We need a floor track that carries a heavy six-axis robot between stations. The buyer is an integrator who fits each one into a single customer's hall, about 60 a year. Robot, tool and part come to 2,500 kg on the carriage. It must ride 4.7 m at up to 1.2 m/s, from three-phase 380 V and a 3 kW motor, and come back to a taught spot within 0.3 mm. Expect one end-to-end ride a minute, two shifts, for ten years. The robot's data sheet gives 27 kN m of tipping moment and up to 11 kN sideways in an emergency stop. It bolts down with eight M24 at (±425, ±100) and (±100, ±425) mm, plus two 20 mm locating pins at ±425. Its base is about 472 mm in radius, and everything more than 490 mm above its seat turns.

The space is 7.5 by 1.8 m, with the robot's seat no higher than 550 mm. The slab is up to 10 mm out of level. Keep the track under 2.5 tonnes without the robot, and nothing longer than 4.5 m or it won't get through the door. There are chips and dust about, and people will walk over the track when it's stopped, so it has to be covered and bear a 100 kg person. It must hold its place when the power drops, and stop before it hits anything if it overruns from full speed. The cabinet stands elsewhere. The integrator wants to plug in at one end of the track, the robot's own cables included (the thickest is 28 mm).

It's a mid-priced product: cost matters, but not more than stiffness. We're an ordinary heavy-machinery shop with lathes, mills, welding, plate and tube cutting, folding, grinding and paint. The biggest gantry mill travels 2.4 m. Regular suppliers do castings, forgings, extrusions, mouldings, gears and heat treatment.

**Design reasoning**

## What the robot does to the track

The moving mass is 2,500 kg plus about 550 kg of carriage and drive: 3,050 kg, or 29.9 kN. The 27 kN m can tip either way.

- **Across the track**, with rails 760 mm apart: 27/0.76 = 35.5 kN moves from one rail to the other. The loaded rail bears 35.5 + 15 = 50.5 kN, and the other is pulled up by 20.5 kN.
- **Along the track**, the arm's 11 kN must be held by drive and brake.

Bed length follows from the ride: 4,700 stroke + 980 carriage + 2 × 325 at the ends = 6,330 mm.

## A roof that people walk on, and a carriage that goes round it

| Choice | Taken | Alternative, and why it loses |
|---|---|---|
| Cover | fixed deck, carriage legs reaching under its edges | bellows: nobody can walk on them, and folded they lengthen the bed |
| Drive | rack and pinion | ball screw: 45 mm thick over 5.5 m it whirls near 400 rpm; a 50 mm lead needs 1,440 rpm |
| Rack's place | outside the left beam | between the beams: the closed deck leaves the drive no way down |
| Bed | two bolted sections, 2,940 and 3,360 mm | one piece: 6.3 m fails the 4.5 m door |
| Feet | five pairs a section, at most 715 mm apart | every second pair left out: eight times the sag |
| Guide blocks | four a rail | two a rail: the robot's side pads would stand over an unsupported 800 mm |

The deck is 890 mm wide with its top at 397 mm. The legs' posts pass 6 mm outside it and their feet 4 mm under it.

## Keeping two rails straight on a poor slab

Each beam is a 140 × 180 × 10 box tube (I = 25.1 × 10⁶ mm⁴). When the robot tips on the slant, an end block and its neighbour put down up to 34 kN between two feet: 34,000 × 715³/(48 × 210,000 × 25.1 × 10⁶) = 0.05 mm. That is the beam alone: the feet and the legs' posts stand about 110 mm outside its middle, so the bending of cross members and carriage plate has yet to be worked out.

A foot sees up to 31 kN. Each has an M20 levelling screw between two M16 hold-down studs, over an anchored floor plate. The highest spot of the slab sets the datum; the other feet can rise about 27 mm before the lock nut meets the screw's head. Downwards there are only 5 mm, to the anchors' ends.

Rail and rack seats are milled after the section is welded and stress-relieved. A section goes through the 2.4 m gantry in two moves, so each move has its own seat bars. Two 16 mm dowels line up the sections, and the rail joints lie away from the bed's joint.

## Carriage

Size 45 roller blocks stand at ±130 and ±400 mm. Tipping lengthwise puts 27 × 0.4/0.708 = 15.3 kN on an end block, and tipping across 35.5/4 = 8.9 kN. On the slant the worst one bears √(15.3² + 8.9²) + 3.7 = 21.4 kN, against 231 kN static. That takes the carriage as rigid and leaves out the arm's 11 kN push. Life is (116/21.4)^(10/3) × 100 km, about 28,000 km; ten years need about 11,000.

An end leg's foot is 21 mm thick and 150 long. It is weakest through the outer block screws, where the counterbores leave a section modulus of about 8,300 mm³: 21,400 × 50/8,300 = 129 MPa in S355, taking no help from the block. The 40 mm plate carries four ground pads, so on its top only small lands need to be flat. The robot seat comes to 487 mm.

## Thrust, brake and mesh

The pinion has 30 teeth at 10 mm, so 300 mm a turn. At 1.2 m/s it makes 240 rpm, and through 12:1 the motor makes 2,880.

| | Needed | Given |
|---|---|---|
| Peak thrust | 11 kN | 54 N m × 12 × 0.94/0.0477 m = 12.8 kN |
| Continuous | about 0.7 kN r.m.s., speeding up at 1.65 and slowing at 0.35 m/s², one ride a minute | 4.5 kN; half that at top speed |
| Brake | 11 kN | 50 × 12/0.0477 = 12.6 kN |
| Reducer torque | 609 N m | 800 N m peak |
| Reducer's radial load | √(12.8² + 4.9²) = 13.7 kN | 18 kN; to be confirmed by its maker, as the pinion sits 20 mm beyond the shaft's middle and adds 4.5 kN of axial load |

Two posts hang a shelf just above the rack. The reducer sits there on a slotted plate, and push screws set the mesh. Drawn back 12 mm, the pinion clears rack and cover, and the drive lifts out. A felt pinion oils the rack; a pump feeds the blocks.

## Running out of track

The software limit leaves 260 mm to the buffers. A cam opens a normally closed switch 228 mm before them and holds it open. With the rotor adding a seventh to the mass, peak thrust brakes at 12.8/3.49 = 3.7 m/s². Stopping takes 24 mm for a 20 ms relay plus about 197 mm: 221 mm.

That is with the arm still. An arm swinging towards the end needs to push with only 0.5 kN to use up the other 7 mm. Its full 11 kN leaves 1.76 kN to brake with, or 0.5 m/s², and speeds the carriage up to 1.26 m/s before the relay has dropped: 1.26²/(2 × 0.5) + 0.02 = 1.6 m. So the amplifier's safety functions watch speed against place, by a safety-rated encoder. The speed allowed towards an end falls at an even 0.37 m/s² from 1.2 m/s at 2 m before the buffers to 0.35 m/s at the switch, from where 0.18 m is enough. The controller stays below that by slowing at 0.35 m/s², and a ride takes about 1.4 s longer.

## Cables

A chain of 240 mm bend radius lies in a floor trough on the left, its fixed end 3.8 m along the bed. It carries motor, feedback, pump, earth and both robot cables. A 28 mm cable bends at 8.6 diameters, so it must be a flexing type. The leads end on keyed sockets in a terminal box at the far end, and the earth on a stud there. Motor, feedback and robot leads don't fit each other's sockets; nor do those of pump, home sensor and overtravel switches, whose M12 sockets are T-, B- and A-coded. With a switch's lead on the pump's socket the overtravel stop could fail unseen. The two switches' sockets are alike and need labels; swapped, each switch still opens the safety relay.

## Sixty a year: cut, fold, weld, mill

Casting and moulding tools are hard to pay back at this volume.

| Pieces | Material | Process, and what it asks |
|---|---|---|
| Beams; cross members and ties | S355; S235 tube | sawn square |
| Section flanges | S235, 20 mm | laser-cut; faced and drilled after welding |
| Rail and rack seats | S235 flat bar | milled on the welded section; stock left for a shoulder |
| Feet; webs, gussets | S355; S235 | sawn; laser-cut |
| Floor and splice plates | S235 | laser-cut, blackened |
| End plates | S355, 15 mm | laser-cut |
| Carriage plate, legs | S355 | flame-cut; lands, seats and the legs' mating faces milled |
| Robot pads | S235 | laser-cut, ground as a set |
| Drive posts, shelf, plate | S235 | milled or ground where they meet |
| Skirts, trough walls, guard, rack cover, deck supports | DC01 sheet | laser-cut, folded, powder-coated |
| Trough stands | S235 sheet | laser-cut, folded, powder-coated |
| Trough lid; its bars | aluminium 5052; 6063 | laser-cut; sawn from the bearers' bar, drilled and tapped |
| Deck panels; bearers | aluminium 5052; 6063 | laser-cut; sawn; drilled together under one template |

Rails, blocks, racks, pinion, reducer, motor, chain, pump, switches and buffers are bought.

## Putting it together and getting back in

1. Anchor the floor plates, lower the sections, level, dowel and bolt them.
2. Fit rails, then racks set to pitch and dowelled.
3. Slide on the blocks, fit legs, then the deck.
4. Lower the carriage plate; tighten the legs, then ream and dowel them.
5. Fit the drive, set the mesh, and fit end plates and buffers before any powered move.
6. Fit switches, skirts, trough and cables, then the trough's lid and the robot.

The leg dowels have pull-out threads, so a block can be changed.

## Check against the brief

- **2,500 kg, 27 kN m:** met for strength, with 21.4 kN on the worst block; fatigue of the welds at the feet, where the load reverses, is to be tested.
- **4.7 m, 380 V, 3 kW:** met.
- **1.2 m/s:** met at 2,880 of the motor's 3,000 rpm.
- **11 kN:** to be tested. At a standstill motor and brake are strong enough, with 12.8 kN driving and 12.6 kN braked, but the reducer's bearings under radial and axial load together need its maker's word.
- **0.3 mm:** to be tested. Mesh play of 0.15 mm plus 3 arcmin in the reducer (0.04 mm) makes 0.19 mm. Heat comes on top: 4.7 m of steel grows 0.056 mm a degree, so a bed that has warmed 2 degrees more than the slab since teaching uses up the rest. It needs a correction in the controller.
- **Ten years:** not shown yet for the guides. Their 28,000 km leave out preload, the arm's push and the plate's bending, which have to be worked out: above about 28 kN on a block they miss the 11,000 km. Reducer, pinion, chain and cables are to be tested.
- **7.5 × 1.8 m:** met, about 6.6 × 1.6 m with the chain's loop and the sockets.
- **Seat 550 mm:** met, 487 mm.
- **Robot's bolts and pins:** met, eight M24 and two 20 mm pins where asked.
- **2.5 tonnes:** to be weighed. As drawn, with 6 kg for the trough's lid and its bars, it comes to 2,160 to 2,360 kg by estimate; the new end stops, the trough's barrier, the stronger deck and any added bed length must together stay under 140 kg.
- **4.5 m pieces:** met; the longest is a 3.78 m rail.
- **Slab 10 mm out:** met for the bed; the cable trough's stands don't adjust and may need shims.
- **Covered, 100 kg person:** partly missed, as only part of the cable trough has a lid and the deck is too weak at its corners. From the chain's fixed end to 435 mm before the trough's far end the cables lie still, and there 1,840 mm of the deck's 6 mm plate lies on the walls, for use while the carriage stands in the near half and neither it nor the chain hangs over the lid. It is weakest over a stand: a foot on the lid's edge bends the stand's top with 1,000 × 27 × 192/219 = 23,700 N mm, which makes 158 MPa in 100 × 3 mm, taking no help from the folded legs. That is too much for DC01, so the stands are S235. The near part stays open for the moving chain, and the last 435 mm for leads that come in above the walls. A barrier must keep people off both; between deck and trough it would stand in the carriage's way, so its place has to be worked out. Lid and deck are to be tested. At a panel's corner, with 150 mm of width helping, 1,000 N × 135/(150 × 6²/6) = 150 MPa, and 5052-H32 may yield at 130, so the deck needs thicker plate. At the bed's joint the bearers stand out 250 mm past their last support: a foot on the corner puts 1,000 × 445/290 = 1,530 N on the outer one, and 1,530 × 250/2,100 = 182 MPa through its screw hole, where 6063-T6 yields at about 170. The joint needs a deck support of its own. The panels are tread plate, drawn plain. Chips from above stay off the rails, but dust gets in under the deck's edges; whether the blocks' wipers keep it out is to be tested.
- **Holds without power:** met by the motor's brake, subject to the same word on the reducer's bearings.
- **Stops before contact:** to be tested. With the arm still it takes 221 of 228 mm, and against the arm's full 11 kN 1.6 of the 2 m that the speed watch keeps. Both hold only if the motor gives its peak torque at top speed: with less than 97% of it the 2 m are too short, and with less than 86% the arm pushes the carriage into the buffers. The end stops behind all this still miss, as told below.
- **Plug in at one end:** met, except that the earth lead is bolted on.
- **Mid-priced:** not costed; material and hours must be priced before release. Dressing long cut edges by belt grinder is a known expense.

The buffers take full thrust or a run-in at about 0.5 m/s. If the switches fail too, a full-speed crash has nearly six times that energy and bends the end plate. That can't stay: shock absorbers for ½ × 3,490 × 1.2² = 2,500 J plus the work of the thrust and of the arm's 11 kN must replace the buffers, on end plates that bear their force, and their stroke may lengthen the bed. Still open: the motor stands 823 mm high; it clears the turning column by about 150 mm, but the arm can't reach low on that side. The buyer has to say whether any station needs that reach; if so, the drive must move.

I haven't yet drawn the new end stops, the trough's barrier, the thicker deck and its support at the joint in the model that follows, and all four hold up its release.

design.py (build123d, millimetres) builds the pieces and their assembly, and ends with product, the parts list, where each made piece names the folder of its shop programs. Its other words: bodies: what moves as one, the first standing still; joins: how the copies of a body hold; joints: a tree, each at 0 in the pose drawn; loops: pins that close a linkage; couples: gears, screws, belts and cables; cables: drawn only; order: each copy with the way it comes from, and how far; show: about six seconds of the product at work; stands: false if it is held, hung or bolted down; mounted: what a wall, door or bench holds; carries: the load of its use; yearly: how many are made in a year; spec: the ratings, loads, sizes and flows of such a product; drives: what moves each axis; tools: tool points with their payload; unit: two parts of one bought reducer or screw; tolerances: datums, sizes and fits that matter, by piece. Part 1 of 4:

FILE: design.py
"""Floor-mounted seventh-axis robot track, covered build: 6.3 m bed, 4.7 m stroke, rack drive, 2,500 kg on the carriage."""

import functools
import math
from bisect import bisect
from itertools import accumulate, pairwise

from build123d import *


EDGE_BREAK, TORCH_BREAK = 0.5, 1.5  # chamfers on the cut edges that a hand meets: laser-cut, and flame-cut, which wander by 1

# ---------------------------------------------------------------- bed
END_W, END_H, END_T, END_R, END_Z = 1000, 430, 15, 15, 55  # end plate: width, height, thickness, corners, lower edge
NEAR_L, FAR_L = 2940, 3360  # the two bed sections, 28 and 32 rail pitches
BED_Y0 = END_T
JOINT_Y = BED_Y0 + NEAR_L
BED_Y1 = JOINT_Y + FAR_L
SECTIONS = [(BED_Y0, NEAR_L), (JOINT_Y, FAR_L)]
SIDES = (1, -1)  # right, left
BEAM_W, BEAM_H, BEAM_WALL, BEAM_R = 140, 180, 10, 20  # box tube EN 10219
BEAM_X, BEAM_Z = 380, 110  # centre line and underside
BEAM_OUT, BEAM_IN, BEAM_TOP = BEAM_X + BEAM_W / 2, BEAM_X - BEAM_W / 2, BEAM_Z + BEAM_H
CROSS_W, CROSS_H, CROSS_WALL, CROSS_R = 150, 50, 6, 10  # cross member between each pair of feet
TIE_W, TIE_H, TIE_WALL, TIE_R = 60, 40, 4, 6  # cross tie behind each flange
FLANGE_T, FLANGE_Z, FLANGE_BAR, FLANGE_LIP, EAR_TOP = 20, 60, 150, 5, 190  # section flange, faced after welding
JOINT_PIN_X, JOINT_PIN_Z, JOINT_PIN_D = 270, 128, 16  # two dowels line up one section's seats with the next one's
END_BOLT_Z = (135, 240)  # M20, on the beams' centre lines
EAR_BOLT_X, EAR_BOLT_Z = 475, (88, 160)  # M16
RIB_L, RIB_W, RIB_T, RIB_NOSE = 60, 50, 10, 10  # rib between an ear's two bolts
RIB_Z = sum(EAR_BOLT_Z) / 2 + 10
PAD_L, PAD_H, PAD_T, PAD_Z = 90, 70, 12, 233  # splice pad at each end of a beam
PAD_PITCH = (50, 36)  # M10
SPLICE_T = 10
SPLICE_L = 2 * (FLANGE_T + PAD_L)

# ---------------------------------------------------------------- feet
FEET, FOOT_END = 5, 250  # pairs on a section; the first and last from its ends
FOOT_W, FOOT_T, FOOT_Z = 75, 20, 55  # flat bar, and its underside
WEB_H, WEB_T = 55, 10  # stands on the foot and caps the cross member
FOOT_BOLT_X, STUD_Y, STUD_L, STUD_HOLE = 493, 46, 130, 22  # M20 levelling screw between two M16 studs; the bed can be shifted 3 mm each way
LEVEL_L = 100
GUSSET_T, GUSSET_H, GUSSET_NOSE, GUSSET_HEEL = 10, 95, 14, 45
FLOOR_W, FLOOR_L, FLOOR_T, FLOOR_R, FLOOR_X = 180, 230, 20, 20, 490  # floor plate and its centre
ANCHOR_PITCH, ANCHOR_H = (126, 176), 50  # four M16 resin anchors, drawn from the floor up
FOOT_YS = [[y0 + FOOT_END + k * (length - 2 * FOOT_END) / (FEET - 1) for k in range(FEET)] for y0, length in SECTIONS]

# ---------------------------------------------------------------- guides: size 45 roller rail to ISO 12090
SEAT_W, SEAT_STOCK, SEAT_T = 70, 20, 16  # rail seat; what is left of the bar is the rail's shoulder
RAIL_W, RAIL_H, RAIL_WAIST, RAIL_PITCH = 45, 38, 33, 105
RAIL_HOLE, RAIL_HEAD, RAIL_SINK = 14, 20, 17  # M12; the holes' plastic caps are left out
RAIL_Z = BEAM_TOP + SEAT_T
RAIL_LONG, RAIL_SHORT = 36 * RAIL_PITCH, 24 * RAIL_PITCH  # the rails' joints lie away from the bed's, and from each other
RAIL_END_GAP = 3  # a rail is cut so much short at the end plate
BLOCK_H, BLOCK_GAP, BLOCK_W, BLOCK_BODY, BLOCK_FLANGE = 60, 8, 120, 86, 22
BLOCK_L, BLOCK_STEEL, BLOCK_HOLES, NIPPLE_Z, NIPPLE_L = 173, 134, (100, 80), 49, 12  # the long block
BLOCK_INNER, BLOCK_OUTER = 130, 400  # four on each rail: two share the robot's side pad, and none stands out beyond the carriage
BLOCK_YS = (-BLOCK_OUTER, -BLOCK_INNER, BLOCK_INNER, BLOCK_OUTER)
BLOCKS = len(BLOCK_YS)
BLOCK_TOP = RAIL_Z + BLOCK_H

# ---------------------------------------------------------------- rack and pinion: helical, 10 mm transverse pitch
MODULE, TOOTH_PITCH, PRESSURE, BACKLASH = 3, 10, 20, 0.15
HELIX = math.degrees(math.acos(math.pi * MODULE / TOOTH_PITCH))
PINION_TEETH, FELT_TEETH = 30, 18
PINION_R, FELT_R = (teeth * TOOTH_PITCH / (2 * math.pi) for teeth in (PINION_TEETH, FELT_TEETH))
PINION_X, PINION_DY = -599.5, 190  # the drive's axis; along the track, from the carriage's middle; as drawn it faces a gap of the rack
PITCH_X = PINION_X + PINION_R
RACK_L, RACK_W, RACKS, RACK_Y0, RACK_Z = 1000, 29, 6, 165, 230
RACK_BACK = RACK_W - MODULE  # from the pitch line
RACK_HOLE_X, RACK_HOLE_PITCH, RACK_SINK = RACK_BACK - 9, 125, 9  # M8
RACK_SCREW_YS = [(k + 0.5) * RACK_HOLE_PITCH for k in range(RACK_L // RACK_HOLE_PITCH)]
RACK_PIN_YS = (RACK_HOLE_PITCH, RACK_L - RACK_HOLE_PITCH)  # 8 mm dowels
RACK_COVER_YS, RACK_TAP, RACK_DRILL = (RACK_L / 4, RACK_L * 3 / 4), 10, 14  # M5
LEDGE_W, LEDGE_T, LEDGE_STEP, LEDGE_END = 100, 20, 3, 2 * RACK_L  # rack seat on the left beam; the step is the rack's shoulder
LEDGE_Z, RACK_Y1 = RACK_Z + LEDGE_STEP - LEDGE_T, RACK_Y0 + RACKS * RACK_L
LEDGE_SPANS = list(pairwise((RACK_Y0, RACK_Y0 + LEDGE_END, JOINT_Y, RACK_Y1 - LEDGE_END, RACK_Y1)))
COVER_T, COVER_L = 2, 2 * RACK_L  # bright strip over the rack
COVER_PATH = [(-5, COVER_T / 2), (RACK_BACK + 4, COVER_T / 2), (RACK_BACK + 4, -22)]  # from the pitch line and the rack's top

# ---------------------------------------------------------------- deck
DECK_W, DECK_T, DECK_TOP = 890, 6, 397
DECK_PITCH, DECK_EDGE = (630, 670), 20  # M5 countersunk; each section has a panel of its own
DECK_HOLE, DECK_POSITION = 6, 0.7  # wide clearance under the countersink, and the zone that the drill template holds
DECK_ROWS = [[DECK_EDGE, *(k * pitch for k in range(1, 5)), length - DECK_EDGE] for pitch, (_, length) in zip(DECK_PITCH, SECTIONS)]
DECK_GAP = 3  # at the bed's joint: panels and bearers are fast to the end plates, and grow towards it as their supports give
BEARER_W, BEARER_H, BEARER_XS, BEARER_END_PITCH = 40, 20, (-290, 0, 290), 20
BEARER_Z = DECK_TOP - DECK_T - BEARER_H
SUPPORT_T, SUPPORT_W, SUPPORT_FLANGE, SUPPORT_SCREW_X = 3, 606, 45, 200  # deck support
SUPPORT_H, SUPPORT_HOLE, SUPPORT_WINDOW = BEARER_Z - BEAM_Z, 28, (200, 150)
SUPPORT_PATH = [(-SUPPORT_FLANGE, SUPPORT_T / 2), (0, SUPPORT_T / 2), (0, SUPPORT_H - SUPPORT_T / 2), (SUPPORT_FLANGE, SUPPORT_H - SUPPORT_T / 2)]
BUFFER_X, BUFFER_Z, BUFFER_D, BUFFER_L, BUFFER_STUD = 435, 449, 54, 50, 30  # M12 stud

# ---------------------------------------------------------------- carriage
CARRIAGE_Y = 5515  # its middle, as drawn
CARRIAGE_L, CARRIAGE_RIGHT, CARRIAGE_LEFT, CARRIAGE_T, CARRIAGE_TOP, CARRIAGE_R = 980, 528, -700, 40, 470, 6
CARRIAGE_Z = CARRIAGE_TOP - CARRIAGE_T
LIMIT_GAP = 325  # from the outer face of an end plate to the carriage at its software limit; that leaves 260 to the buffers
TRAVEL = [LIMIT_GAP + CARRIAGE_L / 2 - CARRIAGE_Y, BED_Y1 + END_T - LIMIT_GAP - CARRIAGE_L / 2 - CARRIAGE_Y]
OPENING_D, NOTCH_L, NOTCH_R = 520, 256, 10  # under the robot, and at the left edge for the drive
LAND_X, LAND_DEEP = (440, 532), 3  # milled lands for the legs
LEG_L, LEG_IN, LEG_POST, LEG_OUT, LEG_FOOT, LEG_R = 150, 315, 451, 526, 21, 5  # three legs a side reach under the deck; the middle one stands on two blocks
LEG_SHOULDER_X, LEG_SHOULDER = BEAM_X + BLOCK_W / 2, 8  # the blocks' reference edges lie against it
LEG_H = CARRIAGE_Z + LAND_DEEP - BLOCK_TOP
LEG_YS, MIDDLE_BLOCKS = (-BLOCK_OUTER, 0, BLOCK_OUTER), BLOCK_YS[1:3]
LEG_SCREWS = [(x, y) for x in (486, 512) for y in (-33, 33)]  # M12
LEG_PIN_X, LEG_PIN_DEEP, LEG_PIN_L = 512, 20, 50  # 10 mm dowel; it is drawn upwards to change a block
SINK_12 = 13  # counterbore for an M12 head
MOUNT_L, MOUNT_W, MOUNT_T, MOUNT_R, MOUNT_AT = 300, 100, 19, 10, 412  # four pads carry the robot; they are ground as a set
MOUNT_LAND, MOUNT_RIM, MOUNT_SCREW, MOUNT_SINK = 2, 2, (-25, 50), 0.5  # their lands in the plate, and two sunk M8 in each
ROBOT_BOLT = (425, 100)  # eight M24, a round pin and a diamond pin, the robot maker's pattern
ROBOT_PIN_D, ROBOT_PIN_L, ROBOT_PIN_DEEP, ROBOT_PIN_LAND = 20, 65, 25, 6  # the pins stand in the plate and pass through the pads
MOUNT_Z = CARRIAGE_TOP - MOUNT_LAND
ROBOT_Z = MOUNT_Z + MOUNT_T
SKIRT_T, SKIRT_Z, SKIRT_IN, SKIRT_SCREW_Z = 3, 310, 470, 452
SKIRT_H = CARRIAGE_TOP - SKIRT_Z
SKIRT_PITCH = 256  # M6; the outer ones lie between a leg's screw and its dowel; on the left, one stands aside for the drive's notch
SKIRT_SIDE_YS = {1: [(k - 1.5) * SKIRT_PITCH for k in range(4)], -1: [-1.5 * SKIRT_PITCH, -0.5 * SKIRT_PITCH, 30, 1.5 * SKIRT_PITCH]}
SKIRT_END_XS = {1: (495,), -1: (495, 675)}
SKIRT_REACH = {1: CARRIAGE_RIGHT, -1: -CARRIAGE_LEFT}
OIL_HOLE_X, OIL_HOLE_Y, OIL_HOLE_D = 492, 265, 14
EYE_PITCH = 620  # M10 for four lifting eyes, under the robot

# ---------------------------------------------------------------- drive
POST_W, POST_T, POST_H, POST_X, POST_PITCH, POST_LAND = 150, 40, 140, -5, 60, 48  # two posts hang the shelf from milled lands; three M12 go through each
POST_Y = (NOTCH_L + POST_T) / 2
SHELF_XS, SHELF_YS, SHELF_T, SHELF_R = (-100, 75), (-245, POST_Y + POST_T / 2), 24, 6  # from the drive's axis
SHELF_TOP = CARRIAGE_Z + LAND_DEEP - POST_H
SHELF_Z = SHELF_TOP - SHELF_T
RETREAT, ADVANCE, SHELF_WINDOW = 12, 3, 106  # drawn back so far, the pinion is clear of the rack and its cover, and the drive lifts out
DRIVE_W, DRIVE_L, DRIVE_T, DRIVE_R, DRIVE_SLOTS = 146, 250, 20, 10, (90, 210)  # slotted drive plate, M12
DRIVE_SLOT_L = 12 + RETREAT + ADVANCE + 1
PUSH_T, PUSH_L, PUSH_H, PUSH_Z = 12, 130, 40, -25  # push block on the shelf's edge; heights from the shelf's top
PUSH_SCREW_PITCH, PUSH_SCREW_Z, PUSH_SCREW_L, PUSH_FIX_PITCH, PUSH_FIX_Z = 50, 7, 50, 100, -SHELF_T / 2  # two M8 set the mesh, two M10 hold the block
REDUCER_SQ, REDUCER_SPIGOT, REDUCER_SPIGOT_L, REDUCER_PCD, REDUCER_H = 142, 130, 15, 165, 275  # size 142 planetary reducer, two stages
REDUCER_SHAFT_D, REDUCER_SHAFT_L, REDUCER_SHOULDER, REDUCER_BODY_D, REDUCER_FLANGE, ADAPTER_H = 40, 80, 17, 136, 18, 50
REDUCER_Z = SHELF_TOP + DRIVE_T
MOTOR_SQ, MOTOR_SPIGOT, MOTOR_PCD, MOTOR_FLANGE, MOTOR_L, MOTOR_SHAFT_D, MOTOR_SHAFT_L = 180, 114.3, 200, 20, 235, 35, 79  # size 180 servo motor
MOTOR_Z, MOTOR_PLUGS = REDUCER_Z + REDUCER_H, (155, 214)
MOTOR_NM, MOTOR_PEAK_NM, EFFICIENCY, TOP_SPEED = 19, 54, 0.94, 1200  # rated torque holds to 1,500 rpm, half of it at the top speed (mm/s, 2,880 rpm)
FELT_AT, FELT_W, FELT_AXLE, FELT_THREAD = (PINION_R - FELT_R, -200), 24, 12, 8
FELT_NIPPLE = 6  # the axle's oil nipple goes up through the shelf's thread
GUARD_T, GUARD_L, GUARD_Y, GUARD_H, GUARD_XS = 3, 300, -88, 67, (SHELF_XS[0], -70, 39)  # pan round both pinions: its flange's edge, its back and its open side, from the drive's axis
GUARD_LIP = 8  # its floor runs on towards the rack's seat, and leaves no gap for a finger
GUARD_PATH = [(GUARD_XS[2] + GUARD_LIP, GUARD_T / 2), (GUARD_XS[1] + GUARD_T / 2, GUARD_T / 2), (GUARD_XS[1] + GUARD_T / 2, GUARD_H - GUARD_T / 2), (GUARD_XS[0], GUARD_H - GUARD_T / 2)]
GUARD_END_H, GUARD_SCREW_X, GUARD_SCREW_PITCH = GUARD_H - 1, -89, 220  # M6
PINION_W, PINION_HUB = 26, 60
PINION_Z = RACK_Z + (RACK_W - PINION_W) / 2  # every face from the rack's land to the shaft's shoulder is machined, so this holds to 0.3
PINION_L = REDUCER_Z - REDUCER_SHOULDER - PINION_Z
KEY_W, KEY_H, KEY_L, KEY_DEEP, KEY_HUB = 12, 8, 50, 5, 3.3  # DIN 6885
FIT, SHRINK = 0.03, 0.04  # taken off a spigot that is pushed in by hand (g6), and off the pinion's bore (S6): shrunk on, it holds 1,200 N m without its key
END_WASHER_D, END_WASHER_T = 52, 6

# ---------------------------------------------------------------- cable chain and trough
TROUGH_X, TROUGH_W, TROUGH_H, TROUGH_FOOT, TROUGH_T, TROUGH_L, TROUGHS, TROUGH_Y0 = -853, 168, 98, 68, 3, 1550, 4, 35
TROUGH_SCREW_X, TROUGH_SCREW_Y = 42, 20  # M6, from the middle and from a wall's ends
TROUGH_SIDE_HOLE = (270, 36)  # from a wall's ends and its foot
TROUGH_PATH = [(TROUGH_W / 2 - TROUGH_FOOT, TROUGH_T / 2), ((TROUGH_W - TROUGH_T) / 2, TROUGH_T / 2), ((TROUGH_W - TROUGH_T) / 2, TROUGH_H)]
STAND_W, STAND_H, STAND_FLANGE, STAND_L, STAND_T = 222, 71, 50, 100, 3
STAND_ANCHOR_X = (STAND_W + STAND_FLANGE) / 2 + 3
STAND_HALF = [((STAND_W - STAND_T) / 2, STAND_H - STAND_T / 2), ((STAND_W - STAND_T) / 2, STAND_T / 2), (STAND_W / 2 + STAND_FLANGE, STAND_T / 2)]
STAND_PATH = [(-x, z) for x, z in STAND_HALF[::-1]] + STAND_HALF
TROUGH_Y1 = TROUGH_Y0 + TROUGHS * TROUGH_L
BOX_Y = TROUGH_Y1 + 150  # the terminal box has a stand of its own
STAND_YS = [TROUGH_Y0 + 2 * TROUGH_SCREW_Y, *(TROUGH_Y0 + k * TROUGH_L for k in range(1, TROUGHS)), TROUGH_Y1 - 2 * TROUGH_SCREW_Y, BOX_Y]
LINK_PITCH, LINK_H, LINK_W, LINK_PLATE, LINK_PIN, LINK_PLAY = 125, 70, 126, 6, 24, 0.3
LINKS, LINKS_LYING, LINK_BEND, LINK_BACK, CHAIN_SAG = 37, 11, 30, 10, 6.5  # links in all and in the trough; degrees that a pin bends, and that the upper run dips
BEND_LINKS = 180 // LINK_BEND - 1
CHAIN_END_HOLES, CHAIN_END_L, CHAIN_END_FLOOR, CHAIN_END_LIFT = 70, 110, 5, 7  # from the end link's pin; the moving end holds the links clear of its bracket
CHAIN_Y, CHAIN_Z = TROUGH_Y0 + 2.5 * TROUGH_L - CHAIN_END_HOLES, STAND_H + TROUGH_T + LINK_H / 2  # the fixed pin
TREAD_YS, TREAD_BAR = (CHAIN_Y + CHAIN_END_L + 10, TROUGH_Y1 - 435), 300  # the trough's lid: its ends, short of the leads that come in above the walls; its bars, from a wall's middle
TREAD_BAR_YS = [y for k in range(TROUGHS) for y in (TROUGH_Y0 + (k + 0.5) * TROUGH_L - TREAD_BAR, TROUGH_Y0 + (k + 0.5) * TROUGH_L + TREAD_BAR) if TREAD_YS[0] < y < TREAD_YS[1]]


def chain_headings(lying):
    """Each link's heading from +y towards +z, from the fixed end on, with so many links lying in the trough."""
    hanging, drawn = LINKS - BEND_LINKS - lying, LINKS - BEND_LINKS - LINKS_LYING
    sag = CHAIN_SAG * (hanging / drawn) ** 2
    return [180] * lying + [180 - LINK_BEND * k for k in range(1, BEND_LINKS + 1)] + [-sag * math.sin(2 * math.pi * (k + 0.5) / hanging) for k in range(hanging)]


def chain_pins(lying):
    """(y, z) of each pin."""
    step = lambda p, a: (p[0] + LINK_PITCH * math.cos(math.radians(a)), p[1] + LINK_PITCH * math.sin(math.radians(a)))
    return list(accumulate(chain_headings(lying), step, initial=(CHAIN_Y, CHAIN_Z)))


CHAIN_PINS = chain_pins(LINKS_LYING)
TOW_T, TOW_L, TOW_FOOT, TOW_REACH = 4, 200, 55, 225  # chain bracket, from the carriage's left edge
TOW_H = CHAIN_PINS[-1][1] - LINK_H / 2 - CHAIN_END_LIFT - CARRIAGE_TOP
TOW_DY = 8 + (TOW_L - CARRIAGE_L) / 2
TOW_PATH = [(-TOW_REACH, TOW_H - TOW_T / 2), (TOW_T / 2, TOW_H - TOW_T / 2), (TOW_T / 2, TOW_T / 2), (TOW_FOOT, TOW_T / 2)]
TOW_SCREWS = [(x, y) for x in (26, 43) for y in (-75, 0, 75)]  # M6
TOW_CHAIN_Y = CHAIN_PINS[-1][0] + CHAIN_END_HOLES - CARRIAGE_Y - TOW_DY
BOX_W, BOX_L, BOX_H, BOX_T, BOX_RIM, BOX_BOSS, LID_LIP = 250, 150, 150, 1.5, 12, 22, 8  # terminal box
# each cable enters by a gland and ends on a socket in the far wall: the gland's thread and x, the socket's thread and x, and their height in the box
CONNECTIONS = {"robot power": (40, 45, None, 40, 42), "motor power": (25, -5, 25, -55, 42), "robot data": (25, -45, 25, -95, 42), "pump": (16, -80, 16, -85, 108),
               "motor feedback": (16, -47, 25, -47, 108), "near limit": (16, 0, 16, 0, 108), "home": (16, 32, 16, 32, 108), "far limit": (16, 64, 16, 64, 108)}
GLANDS = {40: (50, 44, 32), 25: (30, 30, 17), 16: (22, 24, 10)}  # thread: flats, height and thickest cable
LOCK_NUTS, GLAND_THREAD_L, SOCKET_THREAD_L = {40: (46, 5), 25: (30, 4), 16: (20, 3)}, 10, 16  # flats and height
HOUSING_FLANGE, HOUSING_SIZE, HOUSING_CUT, HOUSING_HOLES = (140, 43, 4), (120, 43, 29), (112, 35), (130, 32)  # rectangular bulkhead housing, size 24B, M4
EARTH_STUD, EARTH_ON_BED, EARTH_ON_CARRIAGE = (102, 108), (-480, RACK_Y1 - 115), (-655, -235)  # M6, each for the earth alone
LUG_T, LUG_PALM, LUG_NECK, LUG_L, LUG_BARREL, LUG_SPREAD = 2, 13, 12, 28, 9, 35  # tube lug for 16 mm2; the two on the stud part by twice this angle
CLIP_X, CLIP_T, CLIP_W, CLIP_PITCH, LEAD_D = -482, 1, 12, 500, 5  # clips hold the switches' leads under the rack's seat
CLIP_PATH = [(-9, -CLIP_T / 2), (9, -CLIP_T / 2), (9, -LEAD_D - CLIP_T / 2), (26, -LEAD_D - CLIP_T / 2)]
CLIP_YS = [RACK_Y0 + 100 + k * CLIP_PITCH for k in range(1, RACKS * RACK_L // CLIP_PITCH)]

# ---------------------------------------------------------------- switches and lubrication
SWITCH_X, SWITCH_Y, SWITCH_W, SWITCH_H, SWITCH_HOLES = -564, 140, 32, 92, 20  # overtravel switch to EN 50047, from the end plate's outer face
SWITCH_AXIS, LEVER_L, ROLLER_D = 17, 38, 18  # the lever's shaft above the screws
HOLDER_T = 5
HOLDER_PATH = [(HOLDER_T / 2, -PAD_L / 2), (HOLDER_T / 2, SWITCH_Y + (SWITCH_W + HOLDER_T - PAD_L) / 2 - BED_Y0 - FLANGE_T)]  # from the pad's face and middle
HOLDER_PATH.append((-SWITCH_X + SWITCH_W / 2 - BEAM_OUT - PAD_T, HOLDER_PATH[1][1]))
# Trip cams under the carriage. A nose meets its roller 4 past the software limit and opens the switch 228 before the buffers;
CAM_X, CAM_T, CAM_Z, CAM_FOOT, CAM_SCREW = -590, 6, 283, 50, (32, 40)
CAM_YS, CAM_NOSE, CAM_RAMP = (368, 486), 195, (40, 24)  # its foot, from the carriage's middle; its nose passes under the skirt and stands out so far
CAM_PATH = [(-CAM_FOOT, -CAM_T / 2), (0, -CAM_T / 2), (0, CAM_Z - CARRIAGE_Z)]
HOME_Y, HOME_T, HOME_W, HOME_L, HOME_XS, HOME_GAP, SENSOR_L = 420, 8, 30, 125, (-496, -518), 1.5, 90  # home sensor
PUMP_AT, PUMP_SIZE, PUMP_HOLES = (-615, -55), (100, 120, 45), 144
METER_AT, METER_SIZE, METER_PITCH, METER_HOLES = (-575, -205), (22, 160, 20), 14, 146
OUTLET_YS = [(k - BLOCKS) * METER_PITCH for k in range(2 * BLOCKS + 1)]  # one for each block, and one for the felt pinion

# ---------------------------------------------------------------- the load: a heavy six-axis robot, bought by the user; from the middle of its seat
FOOT_RADIUS, FOOT_FLAT, FOOT_SOLE, FOOT_TOP, DRUM_R, DRUM_TOP = 472, 458, 32, 105, 387, 492
SHOULDER, ARM_L, ARM_LEAN = (478, 982), 1206, 40
ELBOW = (SHOULDER[0] - ARM_L * math.sin(math.radians(ARM_LEAN)), SHOULDER[1] + ARM_L * math.cos(math.radians(ARM_LEAN)))
WRIST, WRIST_SEAM, TOOL_L = (645, 1862), 272, 272
BALANCER_PIVOT, BALANCER_Y, BALANCER_EYE_W, LUG = (-373, 760), -350, 96, (-36, 236)  # the lug lies in the link arm's frame
# rows: place along the link, from and to across it, from and to in depth, fullness
COLUMN_ROWS = [(520, -345, 365, -300, 300, 2.2), (570, -325, 400, -235, 260, 2.6), (640, -300, 520, -150, 215, 3), (740, -230, 650, -130, 170, 3.5),
               (860, -60, 720, -125, 135, 4), (980, 40, 736, -125, 118, 4), (1080, 220, 700, -120, 110, 4)]
GEAR_CASE_R, GEAR_CASE_Y, LUG_FACE, LUG_COVER_D, PIVOT_COVER_D = 268, 130, 434, 104, 132
ARM_POCKET, ARM_POCKETS, FLUTE = (60, 120), [(170, 45, 424), (880, 25, 402)], [(270, 40, 440), (810, 35, 418)]  # two cast pockets with their floors, and the flute between them
HOSE_D, HOSE_CLAMP, ROBOT_MOTOR_SQ = 55, (-45, -445, 561), 138
ARM_ROWS = [(-90, -150, 240, 158, 330, 3), (30, -215, 300, 158, 400, 4), (160, -180, 280, 164, 435, 4.5), (300, -145, 255, 175, 440, 4.5), (470, -133, 220, 185, 435, 4.5),
            (770, -147, 182, 190, 420, 4.5), (1050, -188, 178, 185, 405, 5), (1206, -180, 180, 180, 400, 6)]
FOREARM_ROWS = [(-632, -125, 125, -257, 234, 7), (-500, -145, 145, -235, 240, 6), (-380, -160, 160, -208, 240, 5), (-200, -160, 160, -180, 222, 3.5),
                (-20, -148, 148, -155, 155, 2.3), (100, -138, 138, -142, 138, 2), (WRIST_SEAM, -129, 129, -129, 129, 2)]
WRIST_ROWS = [(-371, -122, 122, -122, 122, 2), (-290, -120, 120, -118, 118, 2), (-200, -135, 135, -114, 114, 3), (-100, -142, 142, -114, 114, 4), (0, -142, 142, -114, 114, 4)]
JUNCTION_Y, JUNCTION_COVER, JUNCTION_OUT = -20, 16, 75  # the junction box and its cover stand out so far from the drum
PLUG_X, PLUG_Z, PLUG_YS = -560, 215, (-80, 20)  # where the robot's two cables enter its plugs

# ---------------------------------------------------------------- standard fasteners
COARSE = {4: 0.7, 5: 0.8, 6: 1, 8: 1.25, 10: 1.5, 12: 1.75, 16: 2, 20: 2.5, 24: 3}
TAP_DRILL, DRILL_POINT = {8: 6.8, 12: 10.2}, 0.6  # where it isn't the diameter less the pitch; the point's length, in radii
CLEAR = {4: 4.5, 5: 5.5, 6: 6.6, 8: 9, 10: 11, 12: 13.5, 16: 17.5, 20: 22, 24: 26}
CAP_HEAD = {4: (7, 3), 5: (8.5, 4), 6: (10, 5), 8: (13, 6), 10: (16, 8), 12: (18, 10), 16: (24, 14), 20: (30, 17)}  # diameter, key
BUTTON_HEAD = {5: (9.5, 2.75, 3), 6: (10.5, 3.3, 4)}
HEXAGON = {4: (7, 2.8, 3.2), 6: (10, 4, 5.2), 8: (13, 5.3, 6.8), 10: (16, 6.4, 8.4), 12: (18, 7.5, 10.8), 16: (24, 10, 14.8), 20: (30, 12.5, 18), 24: (36, 15, 21.5)}  # flats, head, nut
FLANGE_NUT = {6: (14.2, 1.1, 6), 16: (34.5, 2.4, 16)}  # DIN 6923: flange, its edge, height
CLINCH_D, CLINCH_H, CLINCH_HOLE, CLINCH_SHANK = 11, 4, 8.7, 0.9  # M6 self-clinching nut, for the threads in sheet
WASHER = {8: (8.4, 16, 1.6), 12: (13, 24, 2.5), 16: (17, 30, 3), 20: (21, 37, 3), 24: (25, 44, 4)}
COUNTERBORE = {8: 15, 10: 18, 12: 20}
DOWEL_OVER = 0.015  # a hardened dowel is ground m6
COUNTERSINK = 2.24  # head diameters of ISO 10642, in thread diameters

UP = (Align.CENTER, Align.CENTER, Align.MIN)
DOWN = (Align.CENTER, Align.CENTER, Align.MAX)


# ================================================================ sketches and bodies that several pieces use
def ring(diameter, count, start=0):
    """Points on a pitch circle."""
    return [(diameter / 2 * math.cos(a), diameter / 2 * math.sin(a)) for a in (math.radians(start + 360 * k / count) for k in range(count))]


def corners(across, along, at=(0, 0)):
    """The four points of a rectangular pattern."""
    return [(at[0] + i * across / 2, at[1] + j * along / 2) for i in (-1, 1) for j in (-1, 1)]


def tap_drill(size):
    return TAP_DRILL.get(size, size - COARSE[size])


def bend_radius(thickness):
    return thickness * (1 if thickness < 3 else 1.25)


def folded(path, thickness):
    """The section of a sheet that is folded square along a centre line, in the XZ plane."""
    points = [Vector(*p) for p in path]
    normals = [Vector(a.Y - b.Y, b.X - a.X).normalized() * (thickness / 2) for a, b in zip(points, points[1:])]
    shifts = [normals[0], *(a + b for a, b in zip(normals, normals[1:])), normals[-1]]
    left, right = ([p + s * side for p, s in zip(points, shifts)] for side in (1, -1))
    with BuildSketch(Plane.XZ) as section:
        Polygon(*right, *left[::-1], align=None)
        for k in range(1, len(points) - 1):
            inner, outer = (left, right) if normals[k - 1].cross(normals[k]).Z > 0 else (right, left)
            fillet(section.vertices().sort_by_distance(inner[k])[0], bend_radius(thickness))
            fillet(section.vertices().sort_by_distance(outer[k])[0], bend_radius(thickness) + thickness)
    return section.sketch


def outline_edges(plate):
    """The edges round both faces of a plate that lies flat."""
    return [edge for face in plate.faces().filter_by(Plane.XY) for edge in face.outer_wire().edges()]


def cut_edges(sheet, path, thickness):
    """The edges that the laser leaves round a folded section that runs along Y."""
    ends = sheet.edges().filter_by(Plane.XZ)
    return ends + [e for e in sheet.edges().filter_by(Axis.Y) if any(math.dist((e.center().X, e.center().Z), tip) < thickness for tip in (path[0], path[-1]))]


def turned(profile):
    """Half a section through the Z axis, from (radius, z) points."""
    with BuildSketch(Plane.XZ) as section:
        Polygon(*profile, align=None)
    return section.sketch


def blind_thread(size, tapped, drilled):
    """The cut for a tapped hole that ends in the drill's point; its mouth lies on z = 0."""
    core = tap_drill(size) / 2
    with BuildPart() as cut:
        revolve(turned([(0, 0), (size / 2, 0), (size / 2, -tapped), (core, -tapped), (core, -drilled), (0, -drilled - core * DRILL_POINT)]), Axis.Z)
    return cut.part


def box_tube(width, height, wall, radius):
    """A hollow section across X."""
    with BuildSketch(Plane.YZ) as section:
        RectangleRounded(width, height, radius)
        RectangleRounded(width - 2 * wall, height - 2 * wall, radius - wall, mode=Mode.SUBTRACT)
    return section.sketch


def rail_section(play=0):
    w, n, h = RAIL_W / 2 + play, RAIL_WAIST / 2 + play, RAIL_H
    half = [(w, -play), (w, h * 0.45), (n, h * 0.58), (n, h * 0.68), (w, h * 0.8), (w, h - 2 + play), (w - 2, h + play)]
    with BuildSketch(Plane.XZ) as section:
        Polygon(*half, *[(-x, z) for x, z in half[::-1]], align=None)
    return section.sketch


def helical_teeth(teeth, width):
    """A left-hand involute wheel from z = 0 up; at half its width a tooth points along +X."""
    radius = teeth * TOOTH_PITCH / (2 * math.pi)
    angle = math.atan(math.tan(math.radians(PRESSURE)) / math.cos(math.radians(HELIX)))
    base, root, tip = radius * math.cos(angle), radius - 1.25 * MODULE, radius + MODULE
    twist = math.degrees(width * math.tan(math.radians(HELIX)) / radius)
    involute = lambda a: math.tan(a) - a
    half = lambda r: (TOOTH_PITCH - BACKLASH * 2) / (4 * radius) + involute(angle) - involute(math.acos(min(base / r, 1)))
    polar = lambda r, a: (r * math.cos(a), r * math.sin(a))
    radii = [root, *(base + (tip - base) * f for f in (0.03, 0.2, 0.45, 0.72, 1))]
    with BuildSketch() as outline:
        with BuildLine():
            for k in range(teeth):
                a, step = math.radians(twist / 2) + 2 * math.pi * k / teeth, 2 * math.pi / teeth
                Spline(*[polar(r, a - half(r)) for r in radii])
                ThreePointArc(polar(tip, a - half(tip)), polar(tip, a), polar(tip, a + half(tip)))
                Spline(*[polar(r, a + half(r)) for r in radii[::-1]])
                ThreePointArc(polar(root, a + half(root)), polar(root, a + step / 2), polar(root, a + step - half(root)))
        make_face()
    return Solid.extrude_linear_with_rotation(outline.face(), (0, 0, 0), (0, 0, width), -twist)


def loft_section(x, y0, y1, z0, z1, n, mid, slope, side):
    """The outline across X at x: y0 to y1 wide at height mid, z0 to z1 high. n: 2 an ellipse, 3 full, 6 nearly square; (above, below) if they differ. Both halves lean in from mid by slope, the draft."""
    y, half, edges = (y0 + y1) / 2, (y1 - y0) / 2, []
    for high, power in zip((z1 - mid, z0 - mid), n if isinstance(n, tuple) else (n, n)):
        if abs(high) < 1e-6:
            edges.append(Edge.make_line((x, y1, mid), (x, y0, mid)))
            continue
        lean = min(slope * abs(high), 0.6 * half)
        turns = [k * math.pi / 400 for k in range(401)]
        rise = [abs(math.sin(t)) ** (2 / power) if 0 < k < 400 else 0 for k, t in enumerate(turns)]
        fine = [Vector(x, y + (half - lean * r) * math.copysign(abs(math.cos(t)) ** (2 / power), math.cos(t)), mid + high * r) for t, r in zip(turns, rise)]
        run = [0, *accumulate((b - a).length for a, b in zip(fine, fine[1:]))]
        spots = [(bisect(run, s := run[-1] * k / 12) - 1, s) for k in range(1, 12)]
        points = [fine[0], *(fine[i] + (fine[i + 1] - fine[i]) * ((s - run[i]) / (run[i + 1] - run[i])) for i, s in spots), fine[-1]]
        ways = [Vector(0, -lean, way * high).normalized() * (run[-1] / 12) for way in (1, -1)]
        edges.append(Edge.make_spline(points, ways, parameters=list(range(13)), scale=False))
    return Wire([edges[side < 0], Edge.make_line((x, y0, mid), (x, y1, mid))] if side else edges)


def rounded(s, depth, how):
    """Rows that close the end s over depth: a "dome", a barrel about "y" or "z" (which narrows at its tip, for draft), or "flat" with an edge of that radius."""
    x, y0, y1, z0, z1, n, mid = s
    y, out = (y0 + y1) / 2, []
    for f in (0.12, 0.2, 0.3, 0.4, 0.5, 0.6, 0.7, 0.8, 0.87, 0.93, 0.97, 0.99, 1):
        fy, fz = {"dome": (f, f), "y": (1, f), "z": (f, 1 - (1 - f) ** 4 * 1.3), "flat": (1, 1)}[how]
        edge = abs(depth) * (1 - f) * (how == "flat")
        out.append((x + depth * (1 - math.sqrt(1 - f * f)), y + (y0 - y) * fy + edge, y + (y1 - y) * fy - edge, mid + (z0 - mid) * fz + edge, mid + (z1 - mid) * fz - edge, n, mid))
    return out


def even(rows):
    """Rows at even steps, on curves that pass through the given ones and never overshoot them: a loft through uneven sections bulges."""
    flat = [(*r[:5], *(r[5] if isinstance(r[5], tuple) else (r[5], r[5])), r[6]) for r in rows]
    steps = [math.hypot(b[0] - a[0], max(abs(v - u) for u, v in zip(a[1:5], b[1:5]))) for a, b in zip(flat, flat[1:])]
    rates = [[(v - u) / h for u, v in zip(a, b)] for a, b, h in zip(flat, flat[1:], steps)]
    slopes = [rates[0], *([2 * p * q / (p + q) if p * q > 0 else 0 for p, q in zip(a, b)] for a, b in zip(rates, rates[1:])), rates[-1]]
    out, count = [], min(max(round(sum(steps) / 15), 20), 40)
    for i in range(count):
        s, k = i * sum(steps) / (count - 1), 0
        while k < len(steps) - 1 and s > steps[k]:
            s, k = s - steps[k], k + 1
        t, h = s / steps[k], steps[k]
        r = [(1 + 2 * t) * (1 - t) ** 2 * a + t * (1 - t) ** 2 * h * p + t * t * (3 - 2 * t) * b + t * t * (t - 1) * h * q for a, b, p, q in zip(flat[k], flat[k + 1], slopes[k], slopes[k + 1])]
        out.append((*r[:5], (r[5], r[6]), r[7]))
    return out


def laid(rows, wall, start, end, past):
    rows = [(*r[:5], r[5] if len(r) > 5 else 2.5, r[6] if len(r) > 6 else (r[3] + r[4]) / 2) for r in rows]
    if wall:
        slope = lambda k, i: (rows[min(k + 1, len(rows) - 1)][i] - rows[max(k - 1, 0)][i]) / (rows[min(k + 1, len(rows) - 1)][0] - rows[max(k - 1, 0)][0])
        rows = [(r[0], *(r[i] + wall * math.hypot(1, slope(k, i)) * (1 if i % 2 else -1) for i in range(1, 5)), *r[5:]) for k, r in enumerate(rows)]
    for way, how in ((1, start), (-1, end)):
        first, rest = (rows[0], rows[1:]) if way > 0 else (rows[-1], rows[-2::-1])
        first = (first[0] + way * (wall if how else -past * bool(wall)), *first[1:])
        rows = ((rounded(first, way * max(how[0] - wall, 1), how[1]) if how else [first]) + rest)[::way]
    return even(rows)


def body(rows, wall=0.0, start=None, end=None, side=0, past=1.0, draft=1.5, at=Plane.XY):
    """A smooth solid along X through rows (x, y0, y1, z0, z1, n, mid); n and mid may be left off; mid = z0 (a flat bottom) is for solid bodies with square or dome ends only.
    start, end: (depth, "dome", "y", "z" or "flat") closes that end inside the first or last x, round or with an edge radius, and the next row lies further in than depth; None cuts it square and leaves it open.
    With wall: the room inside, which runs past an open end. side: 1 or -1 gives only what lies above or below mid; a room then reaches 1 past it, so that a half shell is the one less the other. at: where X, Y and Z lie."""
    rows = [(*r[:6], r[6] - side * bool(wall)) for r in laid(rows, wall, start, end, past)]
    near = [(rows[max(k - 1, 0)], rows[min(k + 1, len(rows) - 1)]) for k in range(len(rows))]
    steep = [min(math.hypot(1, max(abs(b[1] - a[1]), abs(b[2] - a[2])) / (b[0] - a[0])), 4) for a, b in near]
    return Solid.make_loft([at * loft_section(*r, math.tan(math.radians(draft)) * s, side) for r, s in zip(rows, steep)])


# ================================================================ bed weldment
def beam(section_length):
    with BuildPart() as tube:
        extrude(box_tube(BEAM_W, BEAM_H, BEAM_WALL, BEAM_R), amount=section_length / 2 - FLANGE_T, both=True)
    return tube.part


def make_near_beam():
    return beam(NEAR_L)


def make_far_beam():
    return beam(FAR_L)


def make_cross_member():
    with BuildPart() as tube:
        extrude(box_tube(CROSS_W, CROSS_H, CROSS_WALL, CROSS_R), amount=BEAM_OUT, both=True)
        with Locations(*[(side * SUPPORT_SCREW_X, -SUPPORT_HOLE, CROSS_H / 2) for side in SIDES]):  # M6 for the deck support; they vent the tube too
            Hole(6 / 2, 2 * CROSS_WALL)
    return tube.part


def make_cross_tie():
    with BuildPart() as tube:
        extrude(box_tube(TIE_W, TIE_H, TIE_WALL, TIE_R), amount=BEAM_OUT, both=True)
        chamfer(tube.edges().filter_by(Plane.YZ), EDGE_BREAK)
    return tube.part


END_BOLTS = [(side * BEAM_X, z) for side in SIDES for z in END_BOLT_Z]
EAR_BOLTS = [(side * EAR_BOLT_X, z) for side in SIDES for z in EAR_BOLT_Z]
JOINT_PINS = [(side * JOINT_PIN_X, JOINT_PIN_Z) for side in SIDES]


def flange_blank():
    half = [(END_W / 2, FLANGE_Z), (END_W / 2, EAR_TOP), (BEAM_OUT, EAR_TOP), (BEAM_OUT, BEAM_TOP), (BEAM_IN - FLANGE_LIP, BEAM_TOP), (BEAM_IN - FLANGE_LIP, FLANGE_BAR)]
    with BuildSketch() as blank:
        Polygon(*half, *[(-x, z) for x, z in half[::-1]], align=None)
        fillet(blank.vertices(), 10)
    return blank.sketch


def make_section_flange():
    """Closes both beams; its ears bolt to the next section or to an end plate. Y is the height above the floor."""
    with BuildPart() as flange:
        extrude(flange_blank(), amount=FLANGE_T)
        chamfer(outline_edges(flange), EDGE_BREAK)
        for diameter, points in ((CLEAR[16], EAR_BOLTS), (20, END_BOLTS), (JOINT_PIN_D, JOINT_PINS)):  # plain, M20, H7
            with Locations(*points):
                Hole(diameter / 2)
    return flange.part


def make_ear_rib():
    with BuildPart() as rib:
        with BuildSketch():
            Polygon((0, 0), (RIB_W, 0), (RIB_W, RIB_NOSE), (RIB_NOSE, RIB_L), (0, RIB_L), align=None)
        extrude(amount=RIB_T / 2, both=True)
    return rib.part


def make_splice_pad():
    with BuildPart() as pad:
        Box(PAD_L, PAD_H, PAD_T, align=UP)
        with Locations(*corners(*PAD_PITCH)):  # M10
            Hole(10 / 2)
    return pad.part


def rail_holes(length):
    return [(k + 0.5) * RAIL_PITCH - length / 2 for k in range(round(length / RAIL_PITCH))]


def rail_seat(length):
    """Welded on a beam, then milled. A section passes through the 2.4 m gantry in two moves, with one bar for each."""
    with BuildPart() as seat:
        Box(length, SEAT_W, SEAT_STOCK, align=UP)
        with Locations((0, RAIL_W / 2, SEAT_T)):
            Box(length, SEAT_W, SEAT_STOCK, align=(Align.CENTER, Align.MAX, Align.MIN), mode=Mode.SUBTRACT)
        with Locations(*[(x, 0) for x in rail_holes(length)]):  # M12; where the drill runs on into the beam is left out
            Hole(12 / 2)
    return seat.part


def make_near_rail_seat():
    return rail_seat(NEAR_L / 2)


def make_far_rail_seat():
    return rail_seat(FAR_L / 2)


def rack_seat_holes(*spans):
    """The rack's screw and dowel holes and the M6 holes of a seat that lies on these spans, as (x, y), y from the seat's start."""
    on = lambda points: sorted({(x, y - start) for start, end in spans for x, y in points if start < y < end})
    under_racks = lambda ys: [(PITCH_X + RACK_HOLE_X, RACK_Y0 + k * RACK_L + y) for k in range(RACKS) for y in ys]
    return on(under_racks(RACK_SCREW_YS)), on(under_racks(RACK_PIN_YS)), on([(x, HOME_Y) for x in HOME_XS] + [(CLIP_X, y) for y in CLIP_YS] + [EARTH_ON_BED])


def rack_seat(*spans):
    """Welded on the left beam, then milled with the rail seats; z = 0 is the rack's land. One bar for each move through the gantry."""
    screws, pins, small = rack_seat_holes(*spans)
    length = spans[0][1] - spans[0][0]
    with BuildPart() as seat:
        with Locations((-BEAM_OUT, 0, LEDGE_STEP)):
            Box(LEDGE_W, length, LEDGE_T, align=(Align.MAX, Align.MIN, Align.MAX))
        with Locations((PITCH_X + RACK_BACK, 0, 0)):
            Box(LEDGE_W, length, LEDGE_STEP, align=(Align.MAX, Align.MIN, Align.MIN), mode=Mode.SUBTRACT)
        with Locations(*screws, *pins):  # M8; and 8 H7, reamed through each rack once it is set to pitch
            Hole(8 / 2)
        with Locations(*small):
            Hole(6 / 2)
    return seat.part


def make_end_rack_seat():
    return rack_seat(*LEDGE_SPANS[::3])


def make_near_rack_seat():
    return rack_seat(LEDGE_SPANS[1])


def make_far_rack_seat():
    return rack_seat(LEDGE_SPANS[2])


def make_foot():
    with BuildPart() as foot:
        Box(FOOT_W, CROSS_W, FOOT_T, align=(Align.MIN, Align.CENTER, Align.MIN))
        with Locations((FOOT_BOLT_X - BEAM_OUT, 0)):  # M20
            Hole(20 / 2)
            with Locations((0, STUD_Y), (0, -STUD_Y)):
                Hole(STUD_HOLE / 2)
    return foot.part


def make_foot_web():
    with BuildPart() as web:
        Box(CROSS_W, WEB_H, WEB_T, align=(Align.CENTER, Align.MIN, Align.MIN))
    return web.part


def make_foot_gusset():
    """Its heel reaches under the beam, along the cross member."""
    with BuildPart() as gusset:
        with BuildSketch():
            Polygon((-GUSSET_HEEL, 0), (FOOT_W, 0), (FOOT_W, FOOT_T), (GUSSET_NOSE, GUSSET_H), (0, GUSSET_H), (0, BEAM_Z - FOOT_Z), (-GUSSET_HEEL, BEAM_Z - FOOT_Z), align=None)
        extrude(amount=GUSSET_T / 2, both=True)
    return gusset.part


# ================================================================ what is screwed to the bed
FLOOR_STUDS = [(FOOT_BOLT_X - FLOOR_X, side * STUD_Y) for side in SIDES]
FLOOR_ANCHORS = corners(*ANCHOR_PITCH)


def make_floor_plate():
    with BuildPart() as plate:
        with BuildSketch():
            RectangleRounded(FLOOR_W, FLOOR_L, FLOOR_R)
            with Locations(*FLOOR_ANCHORS):
                Circle(CLEAR[16] / 2, mode=Mode.SUBTRACT)
            with Locations(*FLOOR_STUDS):  # M16
                Circle(16 / 2, mode=Mode.SUBTRACT)
        extrude(amount=FLOOR_T)
    return plate.part


SPLICE_HOLES = [p for side in SIDES for p in corners(*PAD_PITCH, (side * (FLANGE_T + PAD_L / 2), 0))]


def make_splice_plate():
    with BuildPart() as plate:
        with BuildSketch():
            RectangleRounded(SPLICE_L, PAD_H, 5)
            with Locations(*SPLICE_HOLES):
                Circle(CLEAR[10] / 2, mode=Mode.SUBTRACT)
        extrude(amount=SPLICE_T)
    return plate.part


BEARER_ENDS = [(x + side * BEARER_END_PITCH / 2, BEARER_Z + BEARER_H / 2) for x in BEARER_XS for side in SIDES]
BUFFERS = [(side * BUFFER_X, BUFFER_Z) for side in SIDES]

def end_blank():
    """The plate as it leaves the laser, and the buffers' holes."""
    with BuildSketch() as blank:
        with Locations((0, END_Z + END_H / 2)):
            RectangleRounded(END_W, END_H, END_R)
        for points, size in ((END_BOLTS, 20), (EAR_BOLTS, 16), (BUFFERS, 12)):
            with Locations(*points):
                Circle(CLEAR[size] / 2, mode=Mode.SUBTRACT)
    return blank.sketch


def make_end_plate():
    """Y is the height above the floor; the outer face is on top."""
    with BuildPart() as plate:
        extrude(end_blank(), amount=END_T)
        chamfer(outline_edges(plate), EDGE_BREAK)
        with Locations(*[(x, z, END_T) for x, z in BEARER_ENDS]):
            CounterSinkHole(CLEAR[5] / 2, COUNTERSINK * 5 / 2, counter_sink_angle=90)
    return plate.part


def make_deck_support():
    """A Z of sheet on each cross member."""
    with BuildPart() as support:
        extrude(folded(SUPPORT_PATH, SUPPORT_T), amount=SUPPORT_W / 2, both=True)
        with BuildSketch(Plane.YZ):
            with Locations(*[(side * SUPPORT_W * 0.23, SUPPORT_H / 2) for side in SIDES]):
                RectangleRounded(*SUPPORT_WINDOW, 30)
        extrude(amount=SUPPORT_T, both=True, mode=Mode.SUBTRACT)
        with Locations(*[(-SUPPORT_HOLE, side * SUPPORT_SCREW_X) for side in SIDES]):
            Hole(CLEAR[6] / 2)
        with Locations(*[(SUPPORT_HOLE, x) for x in BEARER_XS]):
            Hole(CLINCH_HOLE / 2)
    return support.part


BEARER_TAP, BEARER_DRILL = 14, 19


def bearer_span(k):
    """From the start of section k: the bearer's two ends."""
    return k * DECK_GAP / 2, SECTIONS[k][1] - (1 - k) * DECK_GAP / 2


def bearer_feet(k):
    """From the start of section k: where the bearer is screwed down."""
    return [y + SUPPORT_HOLE - SECTIONS[k][0] for y in FOOT_YS[k]]


def deck_bearer(k):
    start, stop = bearer_span(k)
    end = Plane((0, (start, stop)[k], BEARER_H / 2), x_dir=(1, 0, 0), z_dir=(0, 1 if k else -1, 0))
    with BuildPart() as bar:
        with Locations((0, start)):
            Box(BEARER_W, stop - start, BEARER_H, align=(Align.CENTER, Align.MIN, Align.MIN))
        with Locations(*[(0, y) for y in DECK_ROWS[k]]):  # M5
            Hole(5 / 2)
        with Locations(*[(0, y, BEARER_H) for y in bearer_feet(k)]):
            CounterSinkHole(CLEAR[6] / 2, COUNTERSINK * 6 / 2, counter_sink_angle=90)
        with Locations(end):  # M5 for the end plate
            with GridLocations(BEARER_END_PITCH, 0, 2, 1):
                add(blind_thread(5, BEARER_TAP, BEARER_DRILL), mode=Mode.SUBTRACT)
    return bar.part


def make_near_deck_bearer():
    return deck_bearer(0)


def make_far_deck_bearer():
    return deck_bearer(1)


DECK_HOLES = [[(x, y) for x in BEARER_XS for y in rows] for rows in DECK_ROWS]  # a countersunk head has no play, so a panel is clamped on its bearers and drilled with them


def deck_blank(k):
    length = SECTIONS[k][1]
    with BuildSketch() as blank:
        with Locations((0, length / 2)):
            Rectangle(DECK_W, length - DECK_GAP)
    return blank.sketch


def deck_panel(k):
    with BuildPart() as panel:
        extrude(deck_blank(k), amount=DECK_T)
        chamfer(outline_edges(panel), EDGE_BREAK)
        with Locations(*[(x, y, DECK_T) for x, y in DECK_HOLES[k]]):
            CounterSinkHole(DECK_HOLE / 2, COUNTERSINK * 5 / 2, counter_sink_angle=90)
    return panel.part


def make_near_deck_panel():
    return deck_panel(0)


def make_far_deck_panel():
    return deck_panel(1)


COVER_HOLES = [(RACK_HOLE_X, k * RACK_L + y - COVER_L / 2) for k in range(2) for y in RACK_COVER_YS]


def make_rack_cover():
    with BuildPart() as cover:
        extrude(folded(COVER_PATH, COVER_T), amount=(COVER_L - 1) / 2, both=True)
        chamfer(cut_edges(cover, COVER_PATH, COVER_T), EDGE_BREAK)
        with Locations(*COVER_HOLES):
            Hole(CLEAR[5] / 2)
    return cover.part


# ================================================================ carriage
PLATE_LEG_SCREWS = [(side * x, at + y) for side in SIDES for at in LEG_YS for x, y in LEG_SCREWS]
PLATE_LEG_PINS = [(side * LEG_PIN_X, at) for side in SIDES for at in LEG_YS]  # plate and leg are reamed together, once the carriage runs evenly and its screws are tight
POST_SCREWS = [(POST_X + k * POST_PITCH, side * POST_Y) for side in SIDES for k in (-1, 0, 1)]
PLATE_POST_SCREWS = [(PINION_X + x, PINION_DY + y) for x, y in POST_SCREWS]
ROBOT_BOLTS = corners(2 * ROBOT_BOLT[0], 2 * ROBOT_BOLT[1]) + corners(2 * ROBOT_BOLT[1], 2 * ROBOT_BOLT[0])
ROBOT_PINS = [(side * ROBOT_BOLT[0], 0) for side in SIDES]
MOUNT_SCREWS = [(MOUNT_SCREW[0], side * MOUNT_SCREW[1]) for side in SIDES]
PLATE_MOUNT_SCREWS = [tuple(Vector(MOUNT_AT + x, y).rotate(Axis.Z, 90 * k))[:2] for k in range(4) for x, y in MOUNT_SCREWS]
OIL_HOLES = corners(2 * OIL_HOLE_X, 2 * OIL_HOLE_Y) + [(-LAND_X[1] - OIL_HOLE_D, PINION_DY + FELT_AT[1])]
EYE_POINTS = corners(EYE_PITCH, EYE_PITCH)
TOW_POINTS = [(CARRIAGE_LEFT + x, TOW_DY + y) for x, y in TOW_SCREWS]
PUMP_POINTS = [(PUMP_AT[0], PUMP_AT[1] + side * PUMP_HOLES / 2) for side in SIDES]
METER_POINTS = [(METER_AT[0], METER_AT[1] + side * METER_HOLES / 2) for side in SIDES]
CAM_HOLES = [(-CAM_SCREW[0], sum(CAM_YS) / 2 + side * CAM_SCREW[1]) for side in SIDES]
CAM_POINTS = [(CAM_X + end * x, end * y) for end in SIDES for x, y in CAM_HOLES]
SKIRT_FACES = {side: [Plane((side * SKIRT_REACH[side], y, SKIRT_SCREW_Z - CARRIAGE_Z), z_dir=(side, 0, 0)) for y in SKIRT_SIDE_YS[side]]
               + [Plane((side * x, end * CARRIAGE_L / 2, SKIRT_SCREW_Z - CARRIAGE_Z), z_dir=(0, end, 0)) for end in SIDES for x in SKIRT_END_XS[side]] for side in SIDES}
M6_TAP, M6_DRILL, M8_TAP, M8_DRILL = 12, 16, 19, 24
PLATE_M6 = ([Plane((x, y, CARRIAGE_T)) for x, y in TOW_POINTS + PUMP_POINTS + METER_POINTS + [EARTH_ON_CARRIAGE]] + [Plane((x, y, 0), z_dir=(0, 0, -1)) for x, y in CAM_POINTS]
            + SKIRT_FACES[1] + SKIRT_FACES[-1])


def carriage_blank():
    """The plate as it leaves the torch."""
    with BuildSketch() as blank:
        with Locations(((CARRIAGE_LEFT + CARRIAGE_RIGHT) / 2, 0)):
            RectangleRounded(CARRIAGE_RIGHT - CARRIAGE_LEFT, CARRIAGE_L, CARRIAGE_R)
        Circle(OPENING_D / 2, mode=Mode.SUBTRACT)
        with Locations((CARRIAGE_LEFT, PINION_DY)):
            RectangleRounded(2 * (-LEG_OUT - CARRIAGE_LEFT), NOTCH_L, NOTCH_R, mode=Mode.SUBTRACT)
    return blank.sketch
